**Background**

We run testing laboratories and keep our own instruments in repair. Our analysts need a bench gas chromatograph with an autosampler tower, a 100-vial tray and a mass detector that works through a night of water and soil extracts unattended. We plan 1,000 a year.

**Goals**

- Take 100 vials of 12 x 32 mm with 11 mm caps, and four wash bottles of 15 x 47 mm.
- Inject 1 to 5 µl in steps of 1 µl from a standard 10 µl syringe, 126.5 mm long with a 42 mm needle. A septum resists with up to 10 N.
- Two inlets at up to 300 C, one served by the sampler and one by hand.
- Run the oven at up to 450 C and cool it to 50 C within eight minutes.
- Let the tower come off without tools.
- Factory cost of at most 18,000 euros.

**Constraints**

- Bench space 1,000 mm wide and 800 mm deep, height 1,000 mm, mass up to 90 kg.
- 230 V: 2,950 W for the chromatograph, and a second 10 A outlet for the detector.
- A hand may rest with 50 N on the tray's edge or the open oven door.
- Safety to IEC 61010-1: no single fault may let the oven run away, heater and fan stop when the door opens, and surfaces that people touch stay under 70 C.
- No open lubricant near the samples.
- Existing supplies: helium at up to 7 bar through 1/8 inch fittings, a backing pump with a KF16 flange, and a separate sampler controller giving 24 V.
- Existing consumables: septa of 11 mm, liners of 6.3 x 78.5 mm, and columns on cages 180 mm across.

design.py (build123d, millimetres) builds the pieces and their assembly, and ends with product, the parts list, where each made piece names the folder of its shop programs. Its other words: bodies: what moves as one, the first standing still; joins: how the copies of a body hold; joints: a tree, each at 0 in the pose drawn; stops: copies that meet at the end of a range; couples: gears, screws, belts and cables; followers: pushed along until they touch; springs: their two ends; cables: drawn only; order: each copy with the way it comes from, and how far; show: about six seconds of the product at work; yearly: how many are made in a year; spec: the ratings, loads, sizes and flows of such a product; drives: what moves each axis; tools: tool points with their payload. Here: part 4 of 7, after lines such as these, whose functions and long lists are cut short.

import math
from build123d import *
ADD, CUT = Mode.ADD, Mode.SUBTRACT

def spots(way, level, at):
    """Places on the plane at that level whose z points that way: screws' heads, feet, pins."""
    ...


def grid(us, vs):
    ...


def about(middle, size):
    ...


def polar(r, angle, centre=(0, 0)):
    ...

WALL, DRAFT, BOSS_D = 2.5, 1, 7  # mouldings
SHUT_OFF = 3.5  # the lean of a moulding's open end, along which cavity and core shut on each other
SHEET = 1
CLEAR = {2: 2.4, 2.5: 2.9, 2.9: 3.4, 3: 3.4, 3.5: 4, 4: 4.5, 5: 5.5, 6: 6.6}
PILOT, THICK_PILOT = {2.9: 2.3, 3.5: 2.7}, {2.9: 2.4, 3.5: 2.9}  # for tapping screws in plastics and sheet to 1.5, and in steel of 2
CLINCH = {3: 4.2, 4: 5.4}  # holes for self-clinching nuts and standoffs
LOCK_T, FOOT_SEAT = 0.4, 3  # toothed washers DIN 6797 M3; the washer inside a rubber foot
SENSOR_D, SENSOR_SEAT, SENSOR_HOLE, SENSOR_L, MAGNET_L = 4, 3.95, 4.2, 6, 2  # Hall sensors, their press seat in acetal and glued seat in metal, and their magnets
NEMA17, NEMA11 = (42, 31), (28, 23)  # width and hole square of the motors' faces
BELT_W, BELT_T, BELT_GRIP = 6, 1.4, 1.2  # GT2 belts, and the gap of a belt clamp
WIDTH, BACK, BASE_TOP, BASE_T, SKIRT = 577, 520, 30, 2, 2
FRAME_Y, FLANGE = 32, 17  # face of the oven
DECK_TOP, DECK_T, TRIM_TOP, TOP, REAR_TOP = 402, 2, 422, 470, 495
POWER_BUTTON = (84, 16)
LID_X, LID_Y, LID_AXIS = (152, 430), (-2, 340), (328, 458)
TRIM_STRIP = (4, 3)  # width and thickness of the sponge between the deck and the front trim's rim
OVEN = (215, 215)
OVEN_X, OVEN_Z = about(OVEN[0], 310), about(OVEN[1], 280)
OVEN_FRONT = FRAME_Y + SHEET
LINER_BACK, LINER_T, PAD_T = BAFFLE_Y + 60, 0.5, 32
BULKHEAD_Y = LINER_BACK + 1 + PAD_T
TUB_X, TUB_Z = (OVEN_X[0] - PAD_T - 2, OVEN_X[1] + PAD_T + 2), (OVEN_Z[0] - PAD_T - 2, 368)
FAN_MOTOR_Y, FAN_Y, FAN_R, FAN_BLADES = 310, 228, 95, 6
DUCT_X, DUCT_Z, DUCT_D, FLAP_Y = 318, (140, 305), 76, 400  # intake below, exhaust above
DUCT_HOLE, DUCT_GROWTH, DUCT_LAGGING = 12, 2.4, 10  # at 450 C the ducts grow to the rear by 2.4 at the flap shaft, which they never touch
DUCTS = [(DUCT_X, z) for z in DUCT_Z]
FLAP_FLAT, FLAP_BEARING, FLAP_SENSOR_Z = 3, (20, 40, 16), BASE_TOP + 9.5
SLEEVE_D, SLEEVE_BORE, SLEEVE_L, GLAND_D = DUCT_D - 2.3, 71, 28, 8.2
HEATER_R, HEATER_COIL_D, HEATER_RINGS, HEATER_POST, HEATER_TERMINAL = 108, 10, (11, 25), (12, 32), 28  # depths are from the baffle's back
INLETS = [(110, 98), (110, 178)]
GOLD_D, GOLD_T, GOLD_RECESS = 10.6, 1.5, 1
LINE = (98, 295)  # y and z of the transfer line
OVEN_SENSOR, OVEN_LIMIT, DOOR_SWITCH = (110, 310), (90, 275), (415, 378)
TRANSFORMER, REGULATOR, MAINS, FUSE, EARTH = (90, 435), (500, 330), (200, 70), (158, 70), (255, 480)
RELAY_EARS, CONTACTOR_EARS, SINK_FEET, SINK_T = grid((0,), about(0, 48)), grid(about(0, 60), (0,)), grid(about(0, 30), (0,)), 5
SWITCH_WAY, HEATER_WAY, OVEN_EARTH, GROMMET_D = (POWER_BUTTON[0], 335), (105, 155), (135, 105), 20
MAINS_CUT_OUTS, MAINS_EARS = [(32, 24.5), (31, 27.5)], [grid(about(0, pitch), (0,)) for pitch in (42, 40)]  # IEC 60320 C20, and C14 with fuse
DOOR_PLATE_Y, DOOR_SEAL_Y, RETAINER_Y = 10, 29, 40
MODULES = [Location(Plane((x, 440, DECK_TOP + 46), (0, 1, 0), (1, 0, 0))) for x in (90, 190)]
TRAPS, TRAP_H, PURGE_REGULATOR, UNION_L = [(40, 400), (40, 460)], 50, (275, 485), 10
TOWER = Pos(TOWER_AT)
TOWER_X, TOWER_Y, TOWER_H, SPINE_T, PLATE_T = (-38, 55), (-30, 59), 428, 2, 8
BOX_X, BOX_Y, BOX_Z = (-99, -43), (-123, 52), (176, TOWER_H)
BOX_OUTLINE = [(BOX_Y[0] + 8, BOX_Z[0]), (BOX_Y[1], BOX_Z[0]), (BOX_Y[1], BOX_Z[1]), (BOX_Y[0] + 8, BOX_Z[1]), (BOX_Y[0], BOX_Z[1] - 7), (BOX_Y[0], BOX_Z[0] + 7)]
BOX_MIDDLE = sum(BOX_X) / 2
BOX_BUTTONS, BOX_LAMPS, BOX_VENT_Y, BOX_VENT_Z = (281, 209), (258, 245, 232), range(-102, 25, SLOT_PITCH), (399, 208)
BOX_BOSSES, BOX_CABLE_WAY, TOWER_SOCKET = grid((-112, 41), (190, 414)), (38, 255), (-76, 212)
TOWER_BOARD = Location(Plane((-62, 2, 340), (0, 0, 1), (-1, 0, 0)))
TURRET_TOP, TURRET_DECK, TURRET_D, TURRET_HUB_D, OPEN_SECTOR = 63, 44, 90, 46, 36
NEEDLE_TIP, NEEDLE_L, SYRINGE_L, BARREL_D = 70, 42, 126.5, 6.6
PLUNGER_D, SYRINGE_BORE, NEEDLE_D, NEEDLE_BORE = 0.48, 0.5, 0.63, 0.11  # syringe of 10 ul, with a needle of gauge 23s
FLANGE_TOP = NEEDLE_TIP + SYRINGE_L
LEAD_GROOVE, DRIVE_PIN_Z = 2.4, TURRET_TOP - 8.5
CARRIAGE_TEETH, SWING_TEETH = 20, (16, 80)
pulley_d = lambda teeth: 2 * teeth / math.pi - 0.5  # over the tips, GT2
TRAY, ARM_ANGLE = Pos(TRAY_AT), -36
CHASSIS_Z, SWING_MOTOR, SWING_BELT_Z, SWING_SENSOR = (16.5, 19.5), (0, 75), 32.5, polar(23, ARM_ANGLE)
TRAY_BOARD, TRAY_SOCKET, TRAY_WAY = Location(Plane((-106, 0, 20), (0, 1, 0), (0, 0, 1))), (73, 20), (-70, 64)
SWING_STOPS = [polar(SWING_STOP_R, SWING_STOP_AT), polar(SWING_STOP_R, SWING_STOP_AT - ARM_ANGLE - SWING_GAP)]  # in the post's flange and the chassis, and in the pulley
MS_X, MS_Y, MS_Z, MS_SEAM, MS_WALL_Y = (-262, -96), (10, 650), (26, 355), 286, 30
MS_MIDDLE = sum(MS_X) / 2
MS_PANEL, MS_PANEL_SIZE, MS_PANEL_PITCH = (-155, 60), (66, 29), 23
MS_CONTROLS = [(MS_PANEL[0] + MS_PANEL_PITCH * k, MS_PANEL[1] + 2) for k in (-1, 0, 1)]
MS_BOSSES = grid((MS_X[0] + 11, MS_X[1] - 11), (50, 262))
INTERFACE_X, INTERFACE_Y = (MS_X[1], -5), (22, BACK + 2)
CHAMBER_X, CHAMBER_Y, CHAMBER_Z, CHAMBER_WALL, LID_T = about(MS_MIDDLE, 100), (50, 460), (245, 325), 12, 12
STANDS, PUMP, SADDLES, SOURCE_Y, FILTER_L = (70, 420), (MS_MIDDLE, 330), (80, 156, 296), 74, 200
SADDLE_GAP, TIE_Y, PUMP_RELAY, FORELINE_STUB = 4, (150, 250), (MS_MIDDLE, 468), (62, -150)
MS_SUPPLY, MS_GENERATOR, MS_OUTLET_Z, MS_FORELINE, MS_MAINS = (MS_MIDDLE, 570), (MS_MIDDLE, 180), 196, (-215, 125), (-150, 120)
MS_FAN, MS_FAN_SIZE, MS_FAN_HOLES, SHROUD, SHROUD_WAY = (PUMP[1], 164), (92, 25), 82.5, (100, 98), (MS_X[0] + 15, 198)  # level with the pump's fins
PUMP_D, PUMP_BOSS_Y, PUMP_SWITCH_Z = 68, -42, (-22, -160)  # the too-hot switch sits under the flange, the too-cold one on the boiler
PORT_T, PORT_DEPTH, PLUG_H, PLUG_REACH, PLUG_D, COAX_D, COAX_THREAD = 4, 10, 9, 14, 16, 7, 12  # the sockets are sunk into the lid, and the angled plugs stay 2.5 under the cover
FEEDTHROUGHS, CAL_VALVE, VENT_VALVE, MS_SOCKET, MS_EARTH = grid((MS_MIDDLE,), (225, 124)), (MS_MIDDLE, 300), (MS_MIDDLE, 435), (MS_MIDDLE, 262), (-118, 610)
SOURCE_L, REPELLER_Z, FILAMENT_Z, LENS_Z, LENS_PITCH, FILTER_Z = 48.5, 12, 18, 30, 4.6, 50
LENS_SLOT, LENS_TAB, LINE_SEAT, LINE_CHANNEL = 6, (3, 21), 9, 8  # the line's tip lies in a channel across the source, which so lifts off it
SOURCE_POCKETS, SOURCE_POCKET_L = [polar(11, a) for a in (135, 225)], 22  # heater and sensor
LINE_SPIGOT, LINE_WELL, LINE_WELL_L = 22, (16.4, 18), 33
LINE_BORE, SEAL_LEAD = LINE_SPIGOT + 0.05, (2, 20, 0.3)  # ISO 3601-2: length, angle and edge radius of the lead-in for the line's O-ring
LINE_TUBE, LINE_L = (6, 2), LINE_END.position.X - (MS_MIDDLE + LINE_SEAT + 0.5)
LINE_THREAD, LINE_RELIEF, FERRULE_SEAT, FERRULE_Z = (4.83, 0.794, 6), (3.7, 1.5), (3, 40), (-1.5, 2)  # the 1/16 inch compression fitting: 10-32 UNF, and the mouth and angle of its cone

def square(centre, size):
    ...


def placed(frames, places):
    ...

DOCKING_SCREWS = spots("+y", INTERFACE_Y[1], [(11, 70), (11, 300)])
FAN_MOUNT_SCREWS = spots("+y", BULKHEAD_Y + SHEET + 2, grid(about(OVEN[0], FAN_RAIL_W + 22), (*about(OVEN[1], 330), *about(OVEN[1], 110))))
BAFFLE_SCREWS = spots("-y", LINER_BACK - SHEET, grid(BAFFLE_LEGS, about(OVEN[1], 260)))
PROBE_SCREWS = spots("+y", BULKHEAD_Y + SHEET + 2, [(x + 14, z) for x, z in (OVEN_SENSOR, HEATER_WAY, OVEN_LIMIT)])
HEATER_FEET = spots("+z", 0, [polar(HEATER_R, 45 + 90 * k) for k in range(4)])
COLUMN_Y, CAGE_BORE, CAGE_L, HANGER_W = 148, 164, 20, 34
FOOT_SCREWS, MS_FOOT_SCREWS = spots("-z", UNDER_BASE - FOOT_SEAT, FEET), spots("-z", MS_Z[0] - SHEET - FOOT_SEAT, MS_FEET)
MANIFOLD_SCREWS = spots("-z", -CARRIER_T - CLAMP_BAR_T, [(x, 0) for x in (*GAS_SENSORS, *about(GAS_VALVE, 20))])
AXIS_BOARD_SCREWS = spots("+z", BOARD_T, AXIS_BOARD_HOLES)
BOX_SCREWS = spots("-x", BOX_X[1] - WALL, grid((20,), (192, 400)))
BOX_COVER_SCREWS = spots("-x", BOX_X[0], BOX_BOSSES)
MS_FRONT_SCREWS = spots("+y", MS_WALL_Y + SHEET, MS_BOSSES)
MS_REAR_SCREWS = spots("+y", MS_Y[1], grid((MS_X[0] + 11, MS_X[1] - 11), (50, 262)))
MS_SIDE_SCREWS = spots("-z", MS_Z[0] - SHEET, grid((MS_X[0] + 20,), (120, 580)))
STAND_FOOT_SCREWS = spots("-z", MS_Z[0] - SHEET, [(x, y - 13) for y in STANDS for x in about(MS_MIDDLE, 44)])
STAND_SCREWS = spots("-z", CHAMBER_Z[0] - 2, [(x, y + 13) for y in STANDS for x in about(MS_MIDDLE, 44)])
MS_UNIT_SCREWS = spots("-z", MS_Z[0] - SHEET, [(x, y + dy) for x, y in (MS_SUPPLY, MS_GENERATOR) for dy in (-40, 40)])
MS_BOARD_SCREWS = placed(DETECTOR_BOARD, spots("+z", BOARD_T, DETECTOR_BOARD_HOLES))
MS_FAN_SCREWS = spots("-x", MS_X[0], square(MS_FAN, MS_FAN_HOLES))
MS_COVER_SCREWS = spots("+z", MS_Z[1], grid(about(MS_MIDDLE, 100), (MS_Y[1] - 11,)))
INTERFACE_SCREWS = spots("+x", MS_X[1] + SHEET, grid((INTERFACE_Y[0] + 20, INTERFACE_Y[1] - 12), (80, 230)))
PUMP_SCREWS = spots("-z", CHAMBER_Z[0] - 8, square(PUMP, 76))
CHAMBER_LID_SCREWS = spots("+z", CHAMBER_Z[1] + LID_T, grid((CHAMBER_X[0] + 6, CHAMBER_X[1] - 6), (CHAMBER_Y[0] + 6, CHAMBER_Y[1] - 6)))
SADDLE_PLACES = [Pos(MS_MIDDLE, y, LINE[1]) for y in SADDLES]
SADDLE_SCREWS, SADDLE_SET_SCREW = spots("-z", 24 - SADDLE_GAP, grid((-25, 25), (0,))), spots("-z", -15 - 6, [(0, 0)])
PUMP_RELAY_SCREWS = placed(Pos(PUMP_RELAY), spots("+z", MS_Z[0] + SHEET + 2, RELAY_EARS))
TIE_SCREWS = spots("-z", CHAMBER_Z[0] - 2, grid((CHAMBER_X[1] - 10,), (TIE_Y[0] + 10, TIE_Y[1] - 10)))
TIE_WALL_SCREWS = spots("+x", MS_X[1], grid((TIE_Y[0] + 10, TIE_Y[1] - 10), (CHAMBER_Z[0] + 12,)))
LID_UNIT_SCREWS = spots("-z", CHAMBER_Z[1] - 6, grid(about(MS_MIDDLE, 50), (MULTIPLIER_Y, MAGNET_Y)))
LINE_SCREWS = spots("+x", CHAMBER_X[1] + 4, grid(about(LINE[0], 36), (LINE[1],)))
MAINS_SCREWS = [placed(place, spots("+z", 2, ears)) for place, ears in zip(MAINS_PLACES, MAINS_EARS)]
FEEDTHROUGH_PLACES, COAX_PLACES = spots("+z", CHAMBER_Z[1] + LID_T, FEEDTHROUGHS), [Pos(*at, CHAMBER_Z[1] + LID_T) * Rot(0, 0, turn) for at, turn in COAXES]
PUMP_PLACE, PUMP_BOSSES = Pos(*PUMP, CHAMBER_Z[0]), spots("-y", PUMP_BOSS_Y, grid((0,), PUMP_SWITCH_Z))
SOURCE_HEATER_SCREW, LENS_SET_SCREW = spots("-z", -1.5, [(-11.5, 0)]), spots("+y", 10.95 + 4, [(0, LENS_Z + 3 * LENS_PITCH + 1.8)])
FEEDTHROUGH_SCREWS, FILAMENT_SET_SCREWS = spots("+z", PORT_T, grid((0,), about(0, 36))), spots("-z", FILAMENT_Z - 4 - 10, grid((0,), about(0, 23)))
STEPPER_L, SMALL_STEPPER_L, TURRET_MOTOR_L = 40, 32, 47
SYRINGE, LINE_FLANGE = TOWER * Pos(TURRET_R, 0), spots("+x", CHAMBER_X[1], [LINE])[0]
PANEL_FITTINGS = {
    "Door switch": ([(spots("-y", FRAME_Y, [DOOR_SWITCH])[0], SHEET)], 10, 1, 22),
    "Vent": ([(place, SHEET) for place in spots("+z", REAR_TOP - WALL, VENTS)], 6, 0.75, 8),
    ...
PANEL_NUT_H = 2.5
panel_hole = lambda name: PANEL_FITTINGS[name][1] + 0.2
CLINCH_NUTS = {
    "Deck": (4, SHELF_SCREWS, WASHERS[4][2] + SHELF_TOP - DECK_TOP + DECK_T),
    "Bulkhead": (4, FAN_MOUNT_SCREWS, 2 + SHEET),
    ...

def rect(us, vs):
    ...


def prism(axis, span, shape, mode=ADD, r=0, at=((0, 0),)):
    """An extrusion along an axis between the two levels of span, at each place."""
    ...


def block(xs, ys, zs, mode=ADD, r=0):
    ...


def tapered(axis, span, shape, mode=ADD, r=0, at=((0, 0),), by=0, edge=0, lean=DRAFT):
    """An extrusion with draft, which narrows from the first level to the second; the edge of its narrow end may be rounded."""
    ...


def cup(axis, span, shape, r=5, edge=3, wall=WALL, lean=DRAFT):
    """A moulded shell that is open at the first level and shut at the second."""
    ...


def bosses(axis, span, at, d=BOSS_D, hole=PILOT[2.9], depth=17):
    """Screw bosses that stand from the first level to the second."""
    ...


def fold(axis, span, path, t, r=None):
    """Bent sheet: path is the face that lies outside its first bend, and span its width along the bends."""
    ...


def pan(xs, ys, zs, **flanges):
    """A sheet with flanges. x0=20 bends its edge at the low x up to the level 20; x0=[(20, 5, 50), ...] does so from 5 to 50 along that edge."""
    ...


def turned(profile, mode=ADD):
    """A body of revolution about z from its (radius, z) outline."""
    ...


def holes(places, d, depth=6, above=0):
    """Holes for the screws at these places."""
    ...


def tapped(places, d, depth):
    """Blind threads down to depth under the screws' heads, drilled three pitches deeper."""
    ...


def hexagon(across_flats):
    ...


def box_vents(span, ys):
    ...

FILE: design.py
def make_side_box(drilled=True):
    with BuildPart() as box:
        rim, floor, at = BOX_X[0] + 2, (BOX_X[1] - WALL, BOX_X[1]), [tuple(p.position)[1:] for p in BOX_SCREWS]
        cup("x", (rim, BOX_X[1]), BOX_OUTLINE, r=5, edge=2, lean=0.6)
        bosses("x", (floor[0], rim), BOX_BOSSES, d=6.6)
        bosses("x", (floor[0], TOWER_BOARD.position.X), [tuple(p.position)[1:] for p in placed(TOWER_BOARD, AXIS_BOARD_SCREWS)])
        tapered("x", (BOX_X[1], TOWER_X[0]), 8, at=at)
        tapered("x", (floor[0], TOWER_X[0]), 3.6, CUT, at=at)
        box_vents(floor, BOX_VENT_Y[:5])
        prism("x", floor, 16, CUT, at=[BOX_CABLE_WAY])
        if drilled:
            prism("y", (BOX_Y[0], BOX_Y[0] + 4), panel_hole("Tower button"), CUT, at=grid((BOX_MIDDLE,), BOX_BUTTONS))
            prism("y", (BOX_Y[0], BOX_Y[0] + 4), 5.1, CUT, at=grid((BOX_MIDDLE,), BOX_LAMPS))
            prism("y", (BOX_Y[1] - 4, BOX_Y[1]), panel_hole("Socket"), CUT, at=[TOWER_SOCKET])
    return box.part


def make_box_cover():
    with BuildPart() as cover:
        span = (BOX_X[0], BOX_X[0] + 2)
        prism("x", span, BOX_OUTLINE, r=5)
        box_vents(span, BOX_VENT_Y)
        holes(BOX_COVER_SCREWS, CLEAR[2.9])
    return cover.part


# ---------------------------------------------------------------- mass detector
def floor_slots(span):
    """Some of the fan's air leaves past board and generator by these slots; none blows on the pump's boiler"""
    prism("z", span, rect(about(0, 96), about(0, 5)), CUT, r=2, at=[(MS_MIDDLE, STANDS[0] + 12 * k) for k in (1, 2, 3)])

def make_detector_chassis():
    with BuildPart() as chassis:
        (left, right), ys, wall = MS_X, (MS_WALL_Y, MS_Y[1] - SHEET), (MS_X[1] - SHEET, MS_X[1])
        pan((left, right), ys, (MS_Z[0], MS_Z[0] + SHEET), x1=[(MS_Z[0] + 6, ys[0] + 2.5, ys[1] - 2.5)])
        pan(wall, ys, (MS_Z[0] + 5, MS_SEAM), y0=right - 19, y1=right - 19)
        prism("x", wall, rect(about(LINE[0], 30), (LINE[1] - 15, MS_SEAM + 9)), CUT, r=4)
        floor_slots((MS_Z[0], MS_Z[0] + SHEET))
        prism("z", (MS_Z[0], MS_Z[0] + SHEET), 4, CUT, at=[MS_EARTH])
        holes(MS_SIDE_SCREWS + STAND_FOOT_SCREWS + MS_UNIT_SCREWS + TIE_WALL_SCREWS, CLEAR[3.5])
        holes(MS_FRONT_SCREWS, CLEAR[2.9])
        holes(MS_REAR_SCREWS + INTERFACE_SCREWS + MS_FOOT_SCREWS, PILOT[3.5])
        holes(MS_BOARD_SCREWS, CLINCH[3], 13)
        holes(PUMP_RELAY_SCREWS, CLINCH[3])
    return chassis.part


def make_detector_side():
    with BuildPart() as side:
        left = MS_X[0]
        pan((left, left + SHEET), (MS_WALL_Y, MS_Y[1] - SHEET), (MS_Z[0] + SHEET, MS_SEAM), z0=left + 28, y0=left + 19, y1=left + 19)
        holes(MS_FRONT_SCREWS, CLEAR[2.9])
        holes(MS_REAR_SCREWS + MS_SIDE_SCREWS, PILOT[3.5])
        prism("x", (left, left + SHEET), rect(about(0, 5), about(0, 72)), CUT, r=2, at=[(MS_FAN[0] + 7 * k, MS_FAN[1]) for k in range(-5, 6)])  # the fan's inlet
        holes(MS_FAN_SCREWS, CLEAR[4])
    return side.part


def make_pump_shroud():
    """Leads all of the fan's 17 l/s through the pump's fins, at 7 m/s: its 160 W leave the wall at about 55 C"""
    with BuildPart() as shroud:
        span, ys, zs = (MS_X[0] + SHEET, MS_X[0] + 2 * SHEET), about(MS_FAN[0], SHROUD[0]), about(MS_FAN[1], SHROUD[1])
        pan(span, ys, zs, y0=PUMP[0], y1=PUMP[0], z0=PUMP[0], z1=PUMP[0])
        prism("x", span, MS_FAN_SIZE[0] - 4, CUT, at=[MS_FAN])
        prism("z", zs, PUMP_D + 2, CUT, at=[PUMP])
        prism("y", (ys[0], ys[0] + SHEET), 8, CUT, at=[SHROUD_WAY])
        holes(MS_FAN_SCREWS, CLEAR[4])
    return shroud.part


def make_detector_rear():
    with BuildPart() as rear:
        span = (MS_Y[1] - SHEET, MS_Y[1])
        block(MS_X, span, (MS_Z[0], MS_SEAM))
        pan((MS_X[0] + 4.5, MS_X[1] - 4.5), span, (MS_SEAM, MS_Z[1] - WALL), z1=MS_Y[1] - FLANGE)
        prism("y", span, rect(about(0, 5), about(0, 84)), CUT, r=2, at=[(MS_MIDDLE + 9 * k, MS_OUTLET_Z) for k in range(-6, 7)])
        prism("y", span, rect(*(about(0, size + 0.4) for size in MAINS_CUT_OUTS[1])), CUT, at=[MS_MAINS])
        prism("y", span, panel_hole("Socket"), CUT, at=[MS_SOCKET])
        prism("y", span, panel_hole("Foreline flange"), CUT, at=[MS_FORELINE])
        holes(MS_REAR_SCREWS, CLEAR[3.5])
        holes(MS_COVER_SCREWS + MAINS_SCREWS[1], PILOT[3.5])
    return rear.part


def make_plinth():
    with BuildPart() as plinth:
        pan((MS_X[0] + 8, MS_X[1] - 8), (MS_Y[0] + 6, MS_Y[1] - 10), (MS_Z[0] - SHEET, MS_Z[0]), x0=12, x1=12, y0=12, y1=12)
        floor_slots((MS_Z[0] - SHEET, MS_Z[0]))
        holes(MS_SIDE_SCREWS + STAND_FOOT_SCREWS + MS_UNIT_SCREWS + MS_FOOT_SCREWS, CLEAR[3.5])
        holes(PUMP_RELAY_SCREWS, 8)  # round the chassis' clinch nuts
    return plinth.part


def panel_outline(gap=0):
    return rect(*(about(middle, size + 2 * gap) for middle, size in zip(MS_PANEL, MS_PANEL_SIZE)))


def make_detector_front():
    with BuildPart() as front:
        face = MS_Y[0]
        cup("y", (MS_WALL_Y, face), rect((MS_X[0] + 0.3, MS_X[1] - 0.3), (MS_Z[0], MS_SEAM - 1)), r=4, edge=3, lean=1)
        bosses("y", (face + WALL, MS_WALL_Y), MS_BOSSES)
        prism("y", (face, face + 0.6), panel_outline(0.2), CUT, r=2)
        prism("y", (face, face + WALL), panel_hole("Detector button"), CUT, at=MS_CONTROLS)
    return front.part


def make_status_panel():
    with BuildPart() as panel:
        span = (MS_Y[0] - 0.4, MS_Y[0] + 0.6)
        prism("y", span, panel_outline(), r=2)
        prism("y", span, panel_hole("Detector button"), CUT, at=MS_CONTROLS)
    return panel.part


def make_detector_cover():
    with BuildPart() as cover:
        cup("z", (MS_SEAM, MS_Z[1]), rect(MS_X, (MS_Y[0], MS_Y[1] + 20)), r=4.5, edge=3)
        tapered("z", (MS_Z[1] + 1, MS_SEAM - 1), rect((MS_X[0] - 9, MS_X[1] + 9), (MS_Y[1] + 0.5, MS_Y[1] + 30)), CUT, lean=SHUT_OFF)  # open at the rear: lifted by 26, it draws out forward under the tray
        tapered("z", (MS_SEAM - 1, LINE[1] + 16), rect(about(MS_X[1], 12), about(LINE[0], 34)), CUT, lean=3)
        holes(MS_COVER_SCREWS, CLEAR[3.5])
    return cover.part


def make_interface_cover():
    with BuildPart() as cover:
        (left, right), (front, back), (low, top) = INTERFACE_X, INTERFACE_Y, (MS_Z[0], MS_Z[1] + 1)
        fold("x", (left + 2.5, right), [(front, low), (front, top), (back, top), (back, low)], SHEET)
        pan((left, right), (front, front + SHEET), (low, MS_SEAM - 20), x0=front + 28)
        pan((left, right), (back - SHEET, back), (low, MS_SEAM - 20), x0=back - 19)
        block((right, 19), (back - SHEET, back), (55, 315))
        holes(INTERFACE_SCREWS + DOCKING_SCREWS, CLEAR[3.5])
    return cover.part


def make_chamber_stand():
    with BuildPart() as stand:
        y, low, top = STANDS[0], MS_Z[0] + SHEET, CHAMBER_Z[0]
        fold("x", about(MS_MIDDLE, 80), [(y - 22, low), (y + 1, low), (y + 1, top - 2), (y + 22, top - 2)], 2)
        prism("y", about(y, 2), 24, CUT, at=[(MS_MIDDLE, CHAMBER_Z[0] + FORELINE_STUB[1])])  # the foreline's hose passes
        holes(STAND_FOOT_SCREWS, THICK_PILOT[3.5])
        holes(STAND_SCREWS, CLEAR[4])
    return stand.part


def make_chamber_tie():
    """Ties the chamber to the chassis' long wall, which takes its sway fore and aft in shear"""
    with BuildPart() as tie:
        wall, under = MS_X[1] - SHEET, CHAMBER_Z[0] - 2
        fold("y", TIE_Y, [(CHAMBER_X[1] - 20, under), (wall, under), (wall, under + 22)], 2)
        holes(TIE_SCREWS, CLEAR[4])
        holes(TIE_WALL_SCREWS, THICK_PILOT[3.5])
    return tie.part


def chamber_room(by):
    return rect((CHAMBER_X[0] + by, CHAMBER_X[1] - by), (CHAMBER_Y[0] + by, CHAMBER_Y[1] - by))


def make_chamber(lead_in=True):
    with BuildPart() as chamber:
        (low, top), floor = CHAMBER_Z, CHAMBER_Z[0] + 14
        prism("z", (low, top), chamber_room(0), r=3)
        prism("z", (top - 2.4, top), chamber_room(CHAMBER_WALL - 6.5), CUT, r=18.5)  # groove for a cord of 3
        prism("z", (top - 2.4, top), chamber_room(CHAMBER_WALL - 2.5), r=14.5)
        prism("z", (floor, top), chamber_room(CHAMBER_WALL), CUT, r=12)
        prism("z", (low, floor), 60, CUT, at=[PUMP])
        prism("x", (CHAMBER_X[1] - CHAMBER_WALL, CHAMBER_X[1]), LINE_BORE, CUT, at=[LINE])
        if lead_in:
            length, lean, edge = SEAL_LEAD
            with Locations(LINE_FLANGE):
                Cone(LINE_BORE / 2, LINE_BORE / 2 + length * math.tan(math.radians(lean)), length, align=(Align.CENTER, Align.CENTER, Align.MAX), mode=CUT)
            fillet(chamber.edges().filter_by(GeomType.CIRCLE).filter_by(lambda rim: (rim.arc_center - LINE_FLANGE.position).length < length + 0.1), edge)
        prism("y", (CHAMBER_Y[1] - CHAMBER_WALL, CHAMBER_Y[1]), 5, CUT, at=[CAL_VALVE])
        tapped(STAND_SCREWS + TIE_SCREWS + LINE_SCREWS, 4, 11)
        tapped(PUMP_SCREWS, 4, 17)
        tapped(CHAMBER_LID_SCREWS, 4, 21.5)
    return chamber.part


def make_chamber_lid():
    with BuildPart() as lid:
        span = (CHAMBER_Z[1], CHAMBER_Z[1] + LID_T)
        prism("z", span, chamber_room(0), r=3)
        prism("z", span, 20, CUT, at=FEEDTHROUGHS)
        prism("z", span, 5, CUT, at=[VENT_VALVE])
        holes(COAX_PLACES, COAX_THREAD, LID_T)
        holes(CHAMBER_LID_SCREWS, CLEAR[4], LID_T)
        tapped(placed(SADDLE_PLACES, SADDLE_SCREWS), 3, 13 + SADDLE_GAP)
        tapped(LID_UNIT_SCREWS, 3, 13)
        tapped(placed(FEEDTHROUGH_PLACES, FEEDTHROUGH_SCREWS), 3, 11)
    return lid.part


def make_saddle():
    """It hangs under the lid on two ceramic spacers, which pass 0.04 W/K with their screws."""
    with BuildPart() as saddle:
        ear, top = 24 - SADDLE_GAP, 30 - SADDLE_GAP
        prism("y", about(0, 12), [(-20, -23, 5), (20, -23, 5), (20, ear, 2.1), (30, ear), (30, top), (-30, top), (-30, ear), (-20, ear, 2.1)])
        prism("y", about(0, 12), 30.1, CUT)
        holes(SADDLE_SCREWS, CLEAR[3])
        holes(SADDLE_SET_SCREW, 4, 8, 3)
    return saddle.part


def make_ion_source(slots=True):
    with BuildPart() as source:
        line = LINE[0] - SOURCE_Y
        turned([(4, 0), (14.5, 0), (15, 0.5), (15, SOURCE_L - 0.5), (14.5, SOURCE_L), (11, SOURCE_L), (11, LENS_Z), (7, LENS_Z), (7, REPELLER_Z), (4, REPELLER_Z)])
        prism("y", about(0, 30), 8, CUT, at=[(0, FILAMENT_Z)])  # for the two filaments
        holes(FILAMENT_SET_SCREWS, 3, 14, FILAMENT_Z - 14)
        prism("x", (0, 15), 3.2, CUT, at=[(0, line)])
        prism("z", (0, SOURCE_POCKET_L), 3.2, CUT, at=SOURCE_POCKETS)
        tapped(SOURCE_HEATER_SCREW, 3, 8)
        holes(LENS_SET_SCREW, 3, 6, 1)
        if slots:
            block((-16, -8), about(0, LENS_SLOT), (LENS_Z, SOURCE_L), CUT)  # the lenses' tabs stand out of this
            block((LINE_SEAT, 16), about(0, 32), about(line, LINE_CHANNEL), CUT)
    return source.part


def make_repeller():
    with BuildPart() as repeller:
        turned([(0, -6), (1.2, -6), (1.5, -5.7), (1.5, REPELLER_Z + 0.5), (6, REPELLER_Z + 0.5), (6, REPELLER_Z + 1.5), (0, REPELLER_Z + 1.5)])
    return repeller.part


def make_lens():
    with BuildPart() as lens:
        prism("z", (0, 1), 19.8)
        block((-LENS_TAB[1], 0), about(0, LENS_TAB[0]), (0, 1), r=1)  # its lead pushes onto this tab
        prism("z", (0, 1), 3, CUT)
    return lens.part


def make_line_flange():
    """The line is welded into the floor of a thin well, in which its heater reaches to 10 mm from the tip. The well's wall, 32 K/W, keeps flange and seal cool."""
    with BuildPart() as flange:
        r, (inner, outer), floor = LINE_SPIGOT / 2, (d / 2 for d in LINE_WELL), -LINE_WELL_L
        turned([(3.03, floor), (outer - 0.5, floor), (outer, floor + 0.5), (outer, -10), (r - 0.6, -10), (r, -9.4), (r, -6), (r - 1.2, -6), (r - 1.2, -4), (r, -4), (r, 0), (23, 0), (23, 4),
                (inner, 4), (inner, floor + 2), (3.03, floor + 2)])
        prism("z", (0, 4), CLEAR[4], CUT, at=[(-18, 0), (18, 0)])
    return flange.part


def seat_radius(z):
    """Of the ferrule's cone, at that height over the line's end."""
    return FERRULE_SEAT[0] / 2 + z * math.tan(math.radians(FERRULE_SEAT[1] / 2))


def make_line_tube():
    """Its oven end is a 1/16 inch compression fitting: the nut drives the ferrule into the cone, which closes it on the column."""
    with BuildPart() as tube:
        (r, bore), crest, root = (d / 2 for d in LINE_TUBE), LINE_THREAD[0] / 2, LINE_RELIEF[0] / 2
        end, shoulder = -LINE_THREAD[2], -LINE_THREAD[2] - LINE_RELIEF[1]
        turned([(bore, -LINE_L), (r, -LINE_L), (r, shoulder), (root, shoulder), (root, end), (crest, end), (crest, -0.4), (crest - 0.4, 0), (seat_radius(0), 0),
                (bore, (bore - seat_radius(0)) / (seat_radius(1) - seat_radius(0)))])
    return tube.part


# ---------------------------------------------------------------- bought parts, drawn simply to their catalogue sizes
def round_part(*steps, bore=0):
    """Stacked cylinders (diameter, from, to) along z."""
    with BuildPart() as part:
        for d, low, high in steps:
            prism("z", (low, high), d)
        if bore:
            prism("z", (min(s[1] for s in steps), max(s[2] for s in steps)), bore, CUT)
    return part.part


def drive_recess(top, depth, shape):
    prism("z", (top - depth, top), shape, CUT)


def cap_screw(d, length):
    """ISO 4762."""
    head, key = {2: (3.8, 1.5), 2.5: (4.5, 2), 3: (5.5, 2.5), 4: (7, 3), 6: (10, 5)}[d]
    with BuildPart() as screw:
        turned([(0, -length), (0.38 * d, -length), (d / 2, 0.12 * d - length), (d / 2, 0), (head / 2, 0), (head / 2, 0.9 * d), (head / 2 - 0.1 * d, d), (0, d)])
        drive_recess(d, 0.55 * d, [polar(key / math.sqrt(3), 60 * k) for k in range(6)])
    return screw.part


def pan_screw(d, length, point=True):
    """A tapping screw, or ISO 7045 without the point."""
    head, high, tip = {2.9: 5.5, 3: 5.6, 3.5: 6.6}[d] / 2, {2.9: 2.4, 3: 2.4, 3.5: 2.9}[d], (0.1 * d, 0.8 * d) if point else (0.38 * d, 0.12 * d)
    with BuildPart() as screw:
        turned([(0, -length), (tip[0], -length), (d / 2, tip[1] - length), (d / 2, 0), (head, 0), (head, 0.5 * high), (0.62 * head, high), (0, high)])
        for long, wide in ((0.85 * d, 0.7), (0.7, 0.85 * d)):
            drive_recess(high, 1.2, rect(about(0, long), about(0, wide)))
    return screw.part


def set_screw(d, length):
    """ISO 4026."""
    with BuildPart() as screw:
        turned([(0, -length), (0.38 * d, -length), (d / 2, 0.12 * d - length), (d / 2, 0), (0, 0)])
        drive_recess(0, 1.5, [polar(d / 2 / math.sqrt(3), 60 * k) for k in range(6)])
    return screw.part


def dowel(d, length):
    with BuildPart() as pin:
        turned([(0, 0), (0.4 * d, 0), (d / 2, 0.1 * d), (d / 2, length - 0.1 * d), (0.4 * d, length), (0, length)])
    return pin.part


def spring_pin(d, length):
    """As it sits in a drilled hole of its nominal size."""
    with BuildPart() as pin:
        turned([(0.3 * d, 0), (0.4 * d, 0), (d / 2, 0.3 * d), (d / 2, length - 0.3 * d), (0.4 * d, length), (0.3 * d, length)])
    return pin.part


def foot(high):
    with BuildPart() as rubber:
        turned([(4.5, -high), (12.6, -high), (15, 0), (2, 0), (2, -FOOT_SEAT), (4.5, -FOOT_SEAT)])
    return rubber.part


def o_ring(bore, cord):
    with BuildPart() as ring:
        Torus((bore + cord) / 2, cord / 2)
    return ring.part


def box_part(xs, ys, zs, r=0, bores=(), extra=()):
    """A block with more blocks on it, and holes (places, diameter, depth)."""
    with BuildPart() as part:
        block(xs, ys, zs, r=r)
        for more in extra:
            block(*more)
        for places, d, depth in bores:
            holes(places, d, depth)
    return part.part


def stepper_case(size, length, screw, rear=False):
    """Its face on z = 0, the body below; the rotor turns in the room inside."""
    (width, pitch), corner = size, size[0] * 0.11
    with BuildPart() as case:
        half = width / 2
        prism("z", (-length, 0), [p for k in range(4) for p in (polar(math.hypot(half, half - corner), 90 * k + side * math.degrees(math.atan2(half - corner, half))) for side in (-1, 1))])
        prism("z", (0, 2), 22)
        prism("z", (4 - length, -4), width * 0.55, CUT)
        prism("z", (-4, 2), 8.1 if rear else 5.1, CUT)
        holes(spots("-z", -length, square((0, 0), pitch)) if rear else spots("+z", 0, square((0, 0), pitch)), screw, 5)
    return case.part


def stepper_rotor(size, length, *shaft, flat=None):
    with BuildPart() as rotor:
        prism("z", (4.05 - length, -4.05), size[0] * 0.55 - 0.4)
        for d, low, high in shaft:
            prism("z", (low, high), d)
        if flat:
            block((flat[0], 9), (-9, 9), flat[1:], CUT)
    return rotor.part


def pulley(teeth, bore, hub_d, hub):
    """GT2, its belt's middle on z = 0; the hub runs to the level hub."""
    d, side = pulley_d(teeth), math.copysign(1, hub)
    with BuildPart() as wheel:
        prism("z", about(0, 7), d)
        prism("z", about(0, 7), 1.2, CUT, at=[polar(d / 2 - 0.15, 360 / teeth * (k + 0.5)) for k in range(teeth)])
        for span in ((-4.5, -3.5), (3.5, 4.5)):
            prism("z", span, d + 2.4)
        if hub_d:
            prism("z", (side * 4.5, hub), hub_d)
            holes(spots("+x", hub_d / 2, [(0, (side * 4.5 + hub) / 2)]), 3, hub_d / 2)
        prism("z", (-20, 20), bore, CUT)
    return wheel.part


def belt(teeth, distance):
    """A closed belt round two pulleys, the first at the origin and the second on +x."""
    with BuildPart() as loop:
        for more, mode in ((BELT_T, ADD), (0, CUT)):
            r, s = (pulley_d(count) / 2 + more for count in teeth)
            angle = math.degrees(math.acos((r - s) / distance))
            with BuildSketch() as outline:
                with BuildLine():
                    ThreePointArc(polar(r, angle), (-r, 0), polar(r, -angle))
                    ThreePointArc(polar(s, angle, (distance, 0)), (distance + s, 0), polar(s, -angle, (distance, 0)))
                    for side in (angle, -angle):
                        Line(polar(r, side), polar(s, side, (distance, 0)))
                make_face()
            extrude(amount=BELT_W / 2, both=True, mode=mode)
    return loop.part


def big_pulley():
    with BuildPart() as wheel:
        add(pulley(SWING_TEETH[1], 30.02, 40, 11.5))
        prism("z", (-4.5, MAGNET_L - 4.5), SENSOR_HOLE, CUT, at=[(math.hypot(*SWING_SENSOR), 0)])
        prism("z", (-4.5, 2), 2.98, CUT, at=SWING_STOPS[1:])
    return wheel.part


def vial(d, rim, high, neck, cap_h):
    with BuildPart() as glass:
        shoulder = high - cap_h - 3.5
        turned([(0, 0), (d / 2, 0), (d / 2, shoulder), (neck / 2, shoulder + 1.5), (neck / 2, rim), (neck / 2 - 1.5, rim), (neck / 2 - 1.5, shoulder), (d / 2 - 1, shoulder - 1), (d / 2 - 1, 1), (0, 1)])
    return glass.part


def vial_cap(d, rim, high, neck, cap_h):
    """Its septum is pre-slit."""
    with BuildPart() as cap:
        turned([(neck / 2, high - cap_h), (d / 2, high - cap_h), (d / 2, high - 0.6), (d / 2 - 0.6, high), (2.6, high), (2.6, high - 0.6), (0.4, high - 0.6), (0.4, rim), (neck / 2, rim)])
    return cap.part


def syringe_barrel():
    with BuildPart() as barrel:
        prism("z", (NEEDLE_TIP, NEEDLE_TIP + NEEDLE_L), NEEDLE_D)
        prism("z", (NEEDLE_TIP + NEEDLE_L, FLANGE_TOP), BARREL_D)
        block(about(0, 15), (-BARREL_D / 2, 4.7), (FLANGE_TOP - 3, FLANGE_TOP), r=2)
        prism("z", (NEEDLE_TIP + NEEDLE_L + 10, FLANGE_TOP), SYRINGE_BORE, CUT)
        prism("z", (NEEDLE_TIP, FLANGE_TOP), NEEDLE_BORE, CUT)
    return barrel.part


def lead_clip():
    """Its pad sticks on y = 0, and the leads run along z under its sprung hook."""
    with BuildPart() as clip:
        prism("z", about(0, 12), [(-7.5, 0), (-7.5, -6.7), (5.5, -6.7), (5.5, -2.2), (4.5, -2.2), (4.5, -5.7), (-6.5, -5.7), (-6.5, -1.2), (7.5, -1.2), (7.5, 0)])
    return clip.part


def knurled_nut():
    """DIN 466 M5."""
    return round_part((10, 0, 6.5), (20, 6.5, 11.5), bore=5)


def lock_knob():
    with BuildPart() as knob:
        turned([(0, -9), (2, -9), (2, 0), (11, 0), (11, 2), (4, 3), (4, 7), (0, 7)])
        block(about(0, 7), about(0, 24), (6, 11), r=3)
    return knob.part


def fan_unit(width, high, pitch, hole):
    """A boxed fan on z = 0."""
    with BuildPart() as fan:
        block(about(0, width), about(0, width), (0, high), r=4)
        prism("z", (2, high), width - 4, CUT)
        prism("z", (0, high - 1), width * 0.42)
        with PolarLocations(width * 0.33, 7):
            Box(width * 0.28, width * 0.12, 2, align=(Align.CENTER, Align.CENTER, Align.MIN), mode=CUT)
        prism("z", (0, high), hole, CUT, at=square((0, 0), pitch))
    return fan.part


def fan_guard():
    """A round filter in its retainer."""
    with BuildPart() as guard:
        block(about(0, 40), about(0, 40), (0, 1.5), r=4)
        prism("z", (1.5, 3.5), 35)
        prism("z", (1, 3.5), 33, CUT)
        prism("z", (0, 1), 4, CUT, at=[p for p in grid(range(-15, 16, 5), range(-15, 16, 5)) if math.hypot(*p) < 15])
        prism("z", (0, 1.5), CLEAR[3], CUT, at=square((0, 0), 32))
    return guard.part


def oven_motor():
    with BuildPart() as motor:
        turned([(4.1, 2), (12, 2), (12, 0), (41, 0), (45, -4), (45, -96), (41, -100), (0, -100), (0, -90), (24, -90), (24, -10), (4.1, -10)])
        holes(spots("+z", 0, square((0, 0), 50)), 4, 10)
    return motor.part


def oven_motor_rotor():
    with BuildPart() as rotor:
        reach = FAN_MOTOR_Y - FAN_Y + 24
        turned([(0, -89.9), (23.7, -89.9), (23.7, -10.1), (4, -10.1), (4, reach), (0, reach)])
        block((-5, 5), (3.5, 5), (reach - 24, reach), CUT)
    return rotor.part


def oven_heater():
    """Two rings of open coil on eight ceramic posts, in the fan's blast: 16.4 m of wire 1.0 carry 4.4 W/cm2. The coils are drawn as plain rings"""
    with BuildPart() as heater:
        d, high = HEATER_POST
        turned(rect(about(HEATER_R, d + 1), (-SHEET, 0)))
        prism("z", (-high, 0), d, at=[polar(HEATER_R, 45 * k) for k in range(8)])
        for depth in HEATER_RINGS:
            add(Pos(0, 0, -depth) * Rot(0, 0, 20) * o_ring(2 * HEATER_R - HEATER_COIL_D, HEATER_COIL_D))
        block(*(about(way - middle, 20) for way, middle in zip(HEATER_WAY, OVEN)), (-HEATER_TERMINAL, 0), r=2)  # terminals
        holes(HEATER_FEET, 3, 8)
    return heater.part


def relay():
    return box_part((-22, 22), (-29, 29), (0, 2), bores=[(spots("+z", 2, RELAY_EARS), CLEAR[3.5], 2)], extra=[((-22, 22), (-19, 19), (2, 23))])


def contactor():
    return box_part(about(0, 68), about(0, 16), (0, 2), r=3, bores=[(spots("+z", 2, CONTACTOR_EARS), CLEAR[3.5], 2)], extra=[(about(0, 52.5), about(0, 33.5), (0, 47))])


def heat_sink():
    """The heater's relay lies between its fins, and its 11 W warm it by 31 K."""
    fins = [(about(side * x, 2), about(0, 80), (SINK_T, 50)) for side in (-1, 1) for x in (28, 36, 44)]
    return box_part(about(0, 90), about(0, 80), (0, SINK_T), bores=[(spots("+z", SINK_T, RELAY_EARS + SINK_FEET), 3, SINK_T)], extra=fins)


def column():
    """30 m of capillary on its cage."""
    with BuildPart() as cage:
        r, long = CAGE_BORE / 2, CAGE_L
        turned([(r, 0), (90, 0), (90, 1.5), (87.5, 1.5), (87.5, long - 1.5), (90, long - 1.5), (90, long), (r, long), (r, long - 1.5), (84.5, long - 1.5), (84.5, 1.5), (r, 1.5)])
        block(about(0, CAGE_BORE + 4), about(0, 16), (long - 1, long))
    return cage.part


def diffusion_pump():
    with BuildPart() as pump:
        block(about(0, 96), about(0, 96), (-8, 0), r=8)
        prism("z", (-170, -8), PUMP_D)
        prism("y", (PUMP_BOSS_Y, 0), 14, at=grid((0,), PUMP_SWITCH_Z))
        holes(PUMP_BOSSES, 4, 7)
        for k in range(8):
            prism("z", (-40 - 12 * k, -38 - 12 * k), 94)
        port, level = FORELINE_STUB
        prism("y", (0, port + 20), 16, at=[(0, level)])
        block(about(0, 20), about(port, 20), about(level, 20), r=2)
        prism("y", (0, port + 20), 10, CUT, at=[(0, level)])
        prism("z", (level, level + 10), 5, CUT, at=[(0, port)])  # for the gauge
        block((30, 46), about(0, 20), (-168, -150), r=2)  # terminal box
        prism("z", (-160, 0), 60, CUT)
        prism("z", (-14, -12), 44)  # baffle
        block(about(0, 62), about(0, 4), (-14, -12))
        turned([(33.5, -2.4), (37.5, -2.4), (37.5, 0), (33.5, 0)], CUT)
        prism("z", (-8, 0), CLEAR[4], CUT, at=square((0, 0), 76))
    return pump.part


def lid_seal():
    """A round cord of 3, squeezed to 2.4; drawn with a rectangular section"""
    with BuildPart() as seal:
        span = (CHAMBER_Z[1] - 2.4, CHAMBER_Z[1] + 0.4)
        prism("z", span, chamber_room(CHAMBER_WALL - 5.8), r=17.8)
        prism("z", span, chamber_room(CHAMBER_WALL - 3.2), CUT, r=15.2)
    return seal.part


def mass_filter():
    with BuildPart() as quartz:
        prism("z", (0, FILTER_L), 30)
        prism("z", (0, FILTER_L), 24, CUT)
        prism("z", (0, FILTER_L), 9, at=[polar(8.5, 45 + 90 * k) for k in range(4)])
    return quartz.part


def lens_insulator():
    """Its lug keys it in the source's slot, and keeps the lens's tab off the steel."""
    with BuildPart() as ring:
        seat = (LENS_PITCH - 1, LENS_PITCH)
        prism("z", (0, LENS_PITCH), 21.9)
        block((-15, 0), about(0, LENS_SLOT - 0.2), (0, LENS_PITCH))
        prism("z", (0, LENS_PITCH), 16, CUT)
        prism("z", seat, 19.9, CUT)
        block((-15, 0), about(0, LENS_TAB[0] + 0.2), seat, CUT)
    return ring.part


def source_heater():
    """A cartridge and a Pt100 on one flange."""
    with BuildPart() as heater:
        block((-14.5, -5.8), about(0, 20), (-1.5, 0), r=2)
        prism("z", (0, SOURCE_POCKET_L - 1), 3.15, at=SOURCE_POCKETS)
        holes(SOURCE_HEATER_SCREW, CLEAR[3], 1.5)
    return heater.part


def lid_unit(y, long, high, wide=30):
    """A unit that hangs under the chamber's lid by two ears."""
    top = CHAMBER_Z[1]
    return box_part(about(MS_MIDDLE, 60), about(y, 10), (top - 6, top), bores=[(LID_UNIT_SCREWS, CLEAR[3], 7)], extra=[(about(MS_MIDDLE, wide), about(y, long), (top - high, top))])


def with_holes(part, set_screws, depth):
    with BuildPart() as tapped_part:
        add(part)
        holes(set_screws, 3, depth, 6)
    return tapped_part.part


def circlip():
    """DIN 471 15."""
    with BuildPart() as ring:
        add(round_part((17.8, 0, 1), bore=14.3))
        block((0, 10), about(0, 2), (0, 1), CUT)
    return ring.part


def e_clip(groove, outside):
    with BuildPart() as clip:
        prism("z", (0, 0.6), outside)
        prism("z", (0, 0.6), groove, CUT)
        block((0, outside), about(0, 0.85 * groove), (0, 0.6), CUT)
    return clip.part


def lamp():
    """LED 5."""
    with BuildPart() as led:
        prism("z", (0, 1), 5.8)
        prism("z", (1, 8.6), 5)
        fillet(led.edges().sort_by(Axis.Z)[-1], 2.4)
        block(about(0, 3), about(0, 0.5), (-4, 0))
    return led.part


def square_button():
    with BuildPart() as button:
        prism("z", (-18, 0), 12)
        block(about(0, 16), about(0, 16), (0, 2), r=1.5)
        block(about(0, 11), about(0, 11), (2, 4), r=1)
    return button.part


def oven_pad(side):
    """Ceramic fibre blanket, bought cut to size."""
    xs, ys, zs = (TUB_X[0] + 2, TUB_X[1] - 2), (OVEN_FRONT, LINER_BACK + 1), (OVEN_Z[0] - LINER_T, OVEN_Z[1] + LINER_T)
    with BuildPart() as pad:
        block(*{"left": ((TUB_X[0] + SHEET, OVEN_X[0] - 1), ys, zs), "right": ((OVEN_X[1] + 1, TUB_X[1] - SHEET), ys, zs), "bottom": (xs, ys, (TUB_Z[0] + SHEET, zs[0])),
                "top": (xs, ys, (zs[1], zs[1] + PAD_T)), "back": (xs, (ys[1], BULKHEAD_Y), (TUB_Z[0] + SHEET, zs[1] + PAD_T))}[side])
        if side == "left":
            prism("x", (0, OVEN_X[0]), 26, CUT, at=[LINE])
        if side == "top":
            prism("z", (zs[1], DECK_TOP), 42, CUT, at=INLETS)
        if side == "back":
            prism("y", (ys[1], BULKHEAD_Y), DUCT_D + 1, CUT, at=DUCTS)
            prism("y", (ys[1], BULKHEAD_Y), 12, CUT, at=[OVEN, OVEN_SENSOR, HEATER_WAY])
            prism("y", (ys[1], BULKHEAD_Y), 6, CUT, at=[OVEN_LIMIT])
            holes(BAFFLE_SCREWS + PROBE_SCREWS, 7, 11)
            holes(FAN_MOUNT_SCREWS, 10, 11)
    return pad.part


def nut(d, across_flats, high):
    with BuildPart() as part:
        prism("z", (0, high), hexagon(across_flats))
        prism("z", (0, high), d, CUT)
    return part.part


def panel_nuts(name):
    places, d, *_ = PANEL_FITTINGS[name]
    return [place * Pos(0, 0, -wall - PANEL_NUT_H) * nut(d, d + 3, PANEL_NUT_H) for place, wall in places]


def through_bulkhead(*steps, bore=0):
    """A probe or bush, with an ear for one screw."""
    with BuildPart() as probe:
        add(round_part(*steps))
        block((-8, 19), (-8, 8), (SHEET, SHEET + 2), r=4)
        prism("z", (0, 8), CLEAR[3.5], CUT, at=[(14, 0)])
        if bore:
            prism("z", (-99, 99), bore, CUT)
    return probe.part


def duct_lagging():
    with BuildPart() as sleeve:
        span = (BULKHEAD_Y + SHEET - FLAP_Y, BACK - SHEET - FLAP_Y)
        prism("y", span, DUCT_D + 2 * DUCT_LAGGING)
        prism("y", span, DUCT_D - 2, CUT)  # it is stretched over the duct
        prism("z", about(0, 2 * DUCT_D), GLAND_D, CUT)  # and packs the flap shaft
    return sleeve.part


def fitting(across_flats, span, *steps, bore=1.6):
    """A fitting: a hexagon and round steps, with a passage if it carries gas."""
    with BuildPart() as part:
        add(round_part(*steps))
        prism("z", span, hexagon(across_flats))
        if bore:
            prism("z", (-99, 99), bore, CUT)
    return part.part


def hollowed(part, *steps):
    with BuildPart() as rest:
        add(part)
        add(round_part(*steps), mode=CUT)
    return rest.part

def can_stepper():
    with BuildPart() as motor:
        prism("z", (-16, 0), 20)
        block(about(0, 7), about(0, 30), (-1, 0), r=3)
        prism("z", (0, 2), 7.9)
        prism("z", (-1, 0), CLEAR[2], CUT, at=[(0, -12), (0, 12)])
    return hollowed(motor.part, (10.4, -14, -2), (3.6, -2, 2))


def turret_rotor():
    shoulder, top = TURRET_TOP - 6 - TURRET_MOTOR_L, TURRET_TOP - TURRET_MOTOR_L
    with BuildPart() as rotor:
        add(stepper_rotor(NEMA11, TURRET_MOTOR_L, (8, -5, shoulder), (6, shoulder, top - 0.5), (5, top - 0.5, top + 11), flat=(2.5, shoulder, top)))
        prism("y", about(0, 8), 2, CUT, at=[(0, DRIVE_PIN_Z - TURRET_MOTOR_L)])
    return rotor.part


def mains_inlet(cut_out, ears, fused):
    """IEC 60320 C14 with its fuse drawer, or C20."""
    with BuildPart() as inlet:
        block(*(about(0, size) for size in cut_out), (-25, 0))
        block(about(0, 2 * ears[1][0] + 8), about(0, cut_out[1] + 5.5), (0, 2), r=4)
        if fused:
            block(about(0, 24), (-12, 4), (-14, 2), CUT, r=2)
            block(about(0, 24), (6, 13), (2, 3), r=1)
            prism("z", (-14, -2), rect(about(0, 2), about(-4, 4)), at=[(-7, 2), (7, 2), (0, -2)])
        else:
            block(about(0, 29), about(0, 21), (-14, 2), CUT, r=3)
            prism("z", (-14, -2), rect(about(0, 5), about(0, 2)), at=[(-6.5, 4), (6.5, 4), (0, -4)])
        prism("z", (0, 2), CLEAR[3.5], CUT, at=ears)
    return inlet.part


def power_switch():
    """A snap-in switch; a barb at each side springs out behind the sheet."""
    with BuildPart() as switch:
        add(box_part((-12.4, 12.4), (-4.9, 4.9), (-28, 0), extra=[((-14, 14), (-6.5, 6.5), (0, 1)), ((-10, 10), (-3.5, 3.5), (1, 4))]))
        prism("y", about(0, 6), [(-12.4, -7), (12.4, -7), (13, -BASE_T), (-13, -BASE_T)])
    return switch.part


def switch_boot():
    """It is stretched by 6 % over the switch's terminals; the cords leave by its slit."""
    with BuildPart() as boot:
        block(about(0, 28), about(0, 13), (-46, -12), r=1.5)
        block(about(0, 23.4), about(0, 9.2), (-44, -12), CUT)
        block(about(0, 21), about(0, 6.5), (-46, -44), CUT)
    return boot.part


def clinch_nuts(d):
    """All of that thread, in their sheets."""
    body, high = {3: (6.3, 1.5), 4: (7.9, 2)}[d]
    one = round_part((body, 0, high), (CLINCH[d], -0.9, 0), bore=d)
    return [place * Pos(0, 0, -grip) * Rot(180, 0, 0) * one for size, places, grip in CLINCH_NUTS.values() if size == d for place in places]


def gold_seal():
    """The split flow leaves the liner by its two grooves."""
    with BuildPart() as seal:
        r = GOLD_D / 2
        turned([(0.5, -GOLD_T), (r - 0.2, -GOLD_T), (r, 0.2 - GOLD_T), (r, 0), (0.5, 0)])
        for long, wide in ((6.5, 0.8), (0.8, 6.5)):
            block(about(0, long), about(0, wide), (-0.4, 0), CUT)
    return seal.part


def trim_strip():
    """A U of sponge under the front trim's rim, where that lies over the deck."""
    with BuildPart() as strip:
        (left, right), (wide, high) = LID_X, TRIM_STRIP
        span = (DECK_TOP, DECK_TOP + high)
        prism("z", span, [(left, 3), (right, 3), (right, 26, 3.5), (left, 26, 3.5)])
        block((left + wide, right - wide), (2, 26 - wide), span, CUT)
    return strip.part


def door_seal():
    """Knitted ceramic fibre, 4 thick; the shut door squeezes it to 3."""
    with BuildPart() as seal:
        span = (DOOR_SEAL_Y, DOOR_SEAL_Y + 4)
        prism("y", span, rect(about(OVEN[0], 332), about(OVEN[1], 302)), r=11)
        prism("y", span, rect(about(OVEN[0], 312), about(OVEN[1], 282)), CUT, r=1)
    return seal.part


def grooved(part, bore, cord):
    """With a groove for an O-ring in its face at z = 0, which squeezes the ring by a quarter."""
    with BuildPart() as flange:
        add(part)
        turned(rect((bore / 2 - 0.2, bore / 2 + 1.3 * cord), (0, 0.75 * cord)), CUT)
    return flange.part


def screw_in_valve():
    return grooved(fitting(14, (0, 5), (5, -6, 0), (20, 5, 35)), 7, 1.5)


def feedthrough():
    with BuildPart() as flange:
        add(grooved(round_part((19.8, -LID_T, 0), (44, 0, PORT_T)), 22, 2))
        holes(FEEDTHROUGH_SCREWS, CLEAR[3], PORT_T)
        prism("z", (PORT_T - PORT_DEPTH, PORT_T), PLUG_D, CUT)
    return flange.part


def coax_feedthrough():
    return hollowed(grooved(fitting(19, (0, PORT_T), (COAX_THREAD, -LID_T, 0), bore=0), 13, 1.5), (COAX_D, PORT_T - PORT_DEPTH, PORT_T))


def angled_plug(d, xs, wide):
    """It is pushed into a sunk socket, and its cables leave along x."""
    with BuildPart() as body:
        prism("z", (PORT_T - PORT_DEPTH, PORT_T), d)
        block(xs, about(0, wide), (PORT_T, PORT_T + PLUG_H), r=2)
    return body.part


def line_ferrule():
    with BuildPart() as ferrule:
        (tip, heel), r = FERRULE_Z, seat_radius(0.5)
        turned([(0.2, tip), (seat_radius(tip), tip), (r, 0.5), (r, heel), (0.2, heel)])
    return ferrule.part


def line_nut():
    """It bears on the ferrule 2 beyond the tube's end."""
    return hollowed(nut(1, 8, 9), (LINE_THREAD[0], 0, 7))


def vent_trap():
    body = box_part((-10, 21), (-10, 10), (0, 2), r=3, extra=[((-9, 9), (-9, 9), (2, TRAP_H))], bores=[(spots("+z", 2, [(16, 0)]), CLEAR[3.5], 2)])
    return hollowed(body, (14, 6, TRAP_H - 7), (5, TRAP_H - 7, TRAP_H))


def purge_regulator():
    ears = spots("+z", 2, grid(about(0, 42), (0,)))
    return box_part((-26, 26), (-12, 12), (0, 2), r=3, extra=[((-15, 15), (-12, 12), (2, 36))], bores=[(ears, CLEAR[3.5], 2)])


def case_unit(ys, high):
    """A cased unit on z = 0 with two tapped holes in its floor."""
    return box_part(about(0, 90), ys, (0, high), r=2, bores=[(spots("-z", 0, [(0, -40), (0, 40)]), 3, 8)])


# ---------------------------------------------------------------- screws, by size
GAS_SCREWS, GAS_BOARD_PLACES = placed(MODULES, MANIFOLD_SCREWS), [module * Pos(0, 0, 17) for module in MODULES]
EARTH_PLACES = [Pos(*EARTH, BASE_TOP), Pos(*MS_EARTH, MS_Z[0] + SHEET), *spots("+y", BULKHEAD_Y + SHEET, [OVEN_EARTH])]
TRAP_TOPS = spots("+z", DECK_TOP + TRAP_H, TRAPS)
SLEEVE_PLACES = spots("-y", FLAP_Y, DUCTS)
SEAT_PLACES = placed(SLEEVE_PLACES, [Pos(0, 0, -FLAP_FLAT), Pos(0, 0, -FLAP_FLAT - 2 * SHEET) * Rot(0, 0, 180)])
POWER_SWITCH, CAL_VALVE_PLACE = spots("-y", 2, [POWER_BUTTON]) + spots("+y", CHAMBER_Y[1], [CAL_VALVE])
TOWER_BOARD_SCREWS, TRAY_BOARD_SCREWS = placed(TOWER * TOWER_BOARD, AXIS_BOARD_SCREWS), placed(TRAY * TRAY_BOARD, AXIS_BOARD_SCREWS)
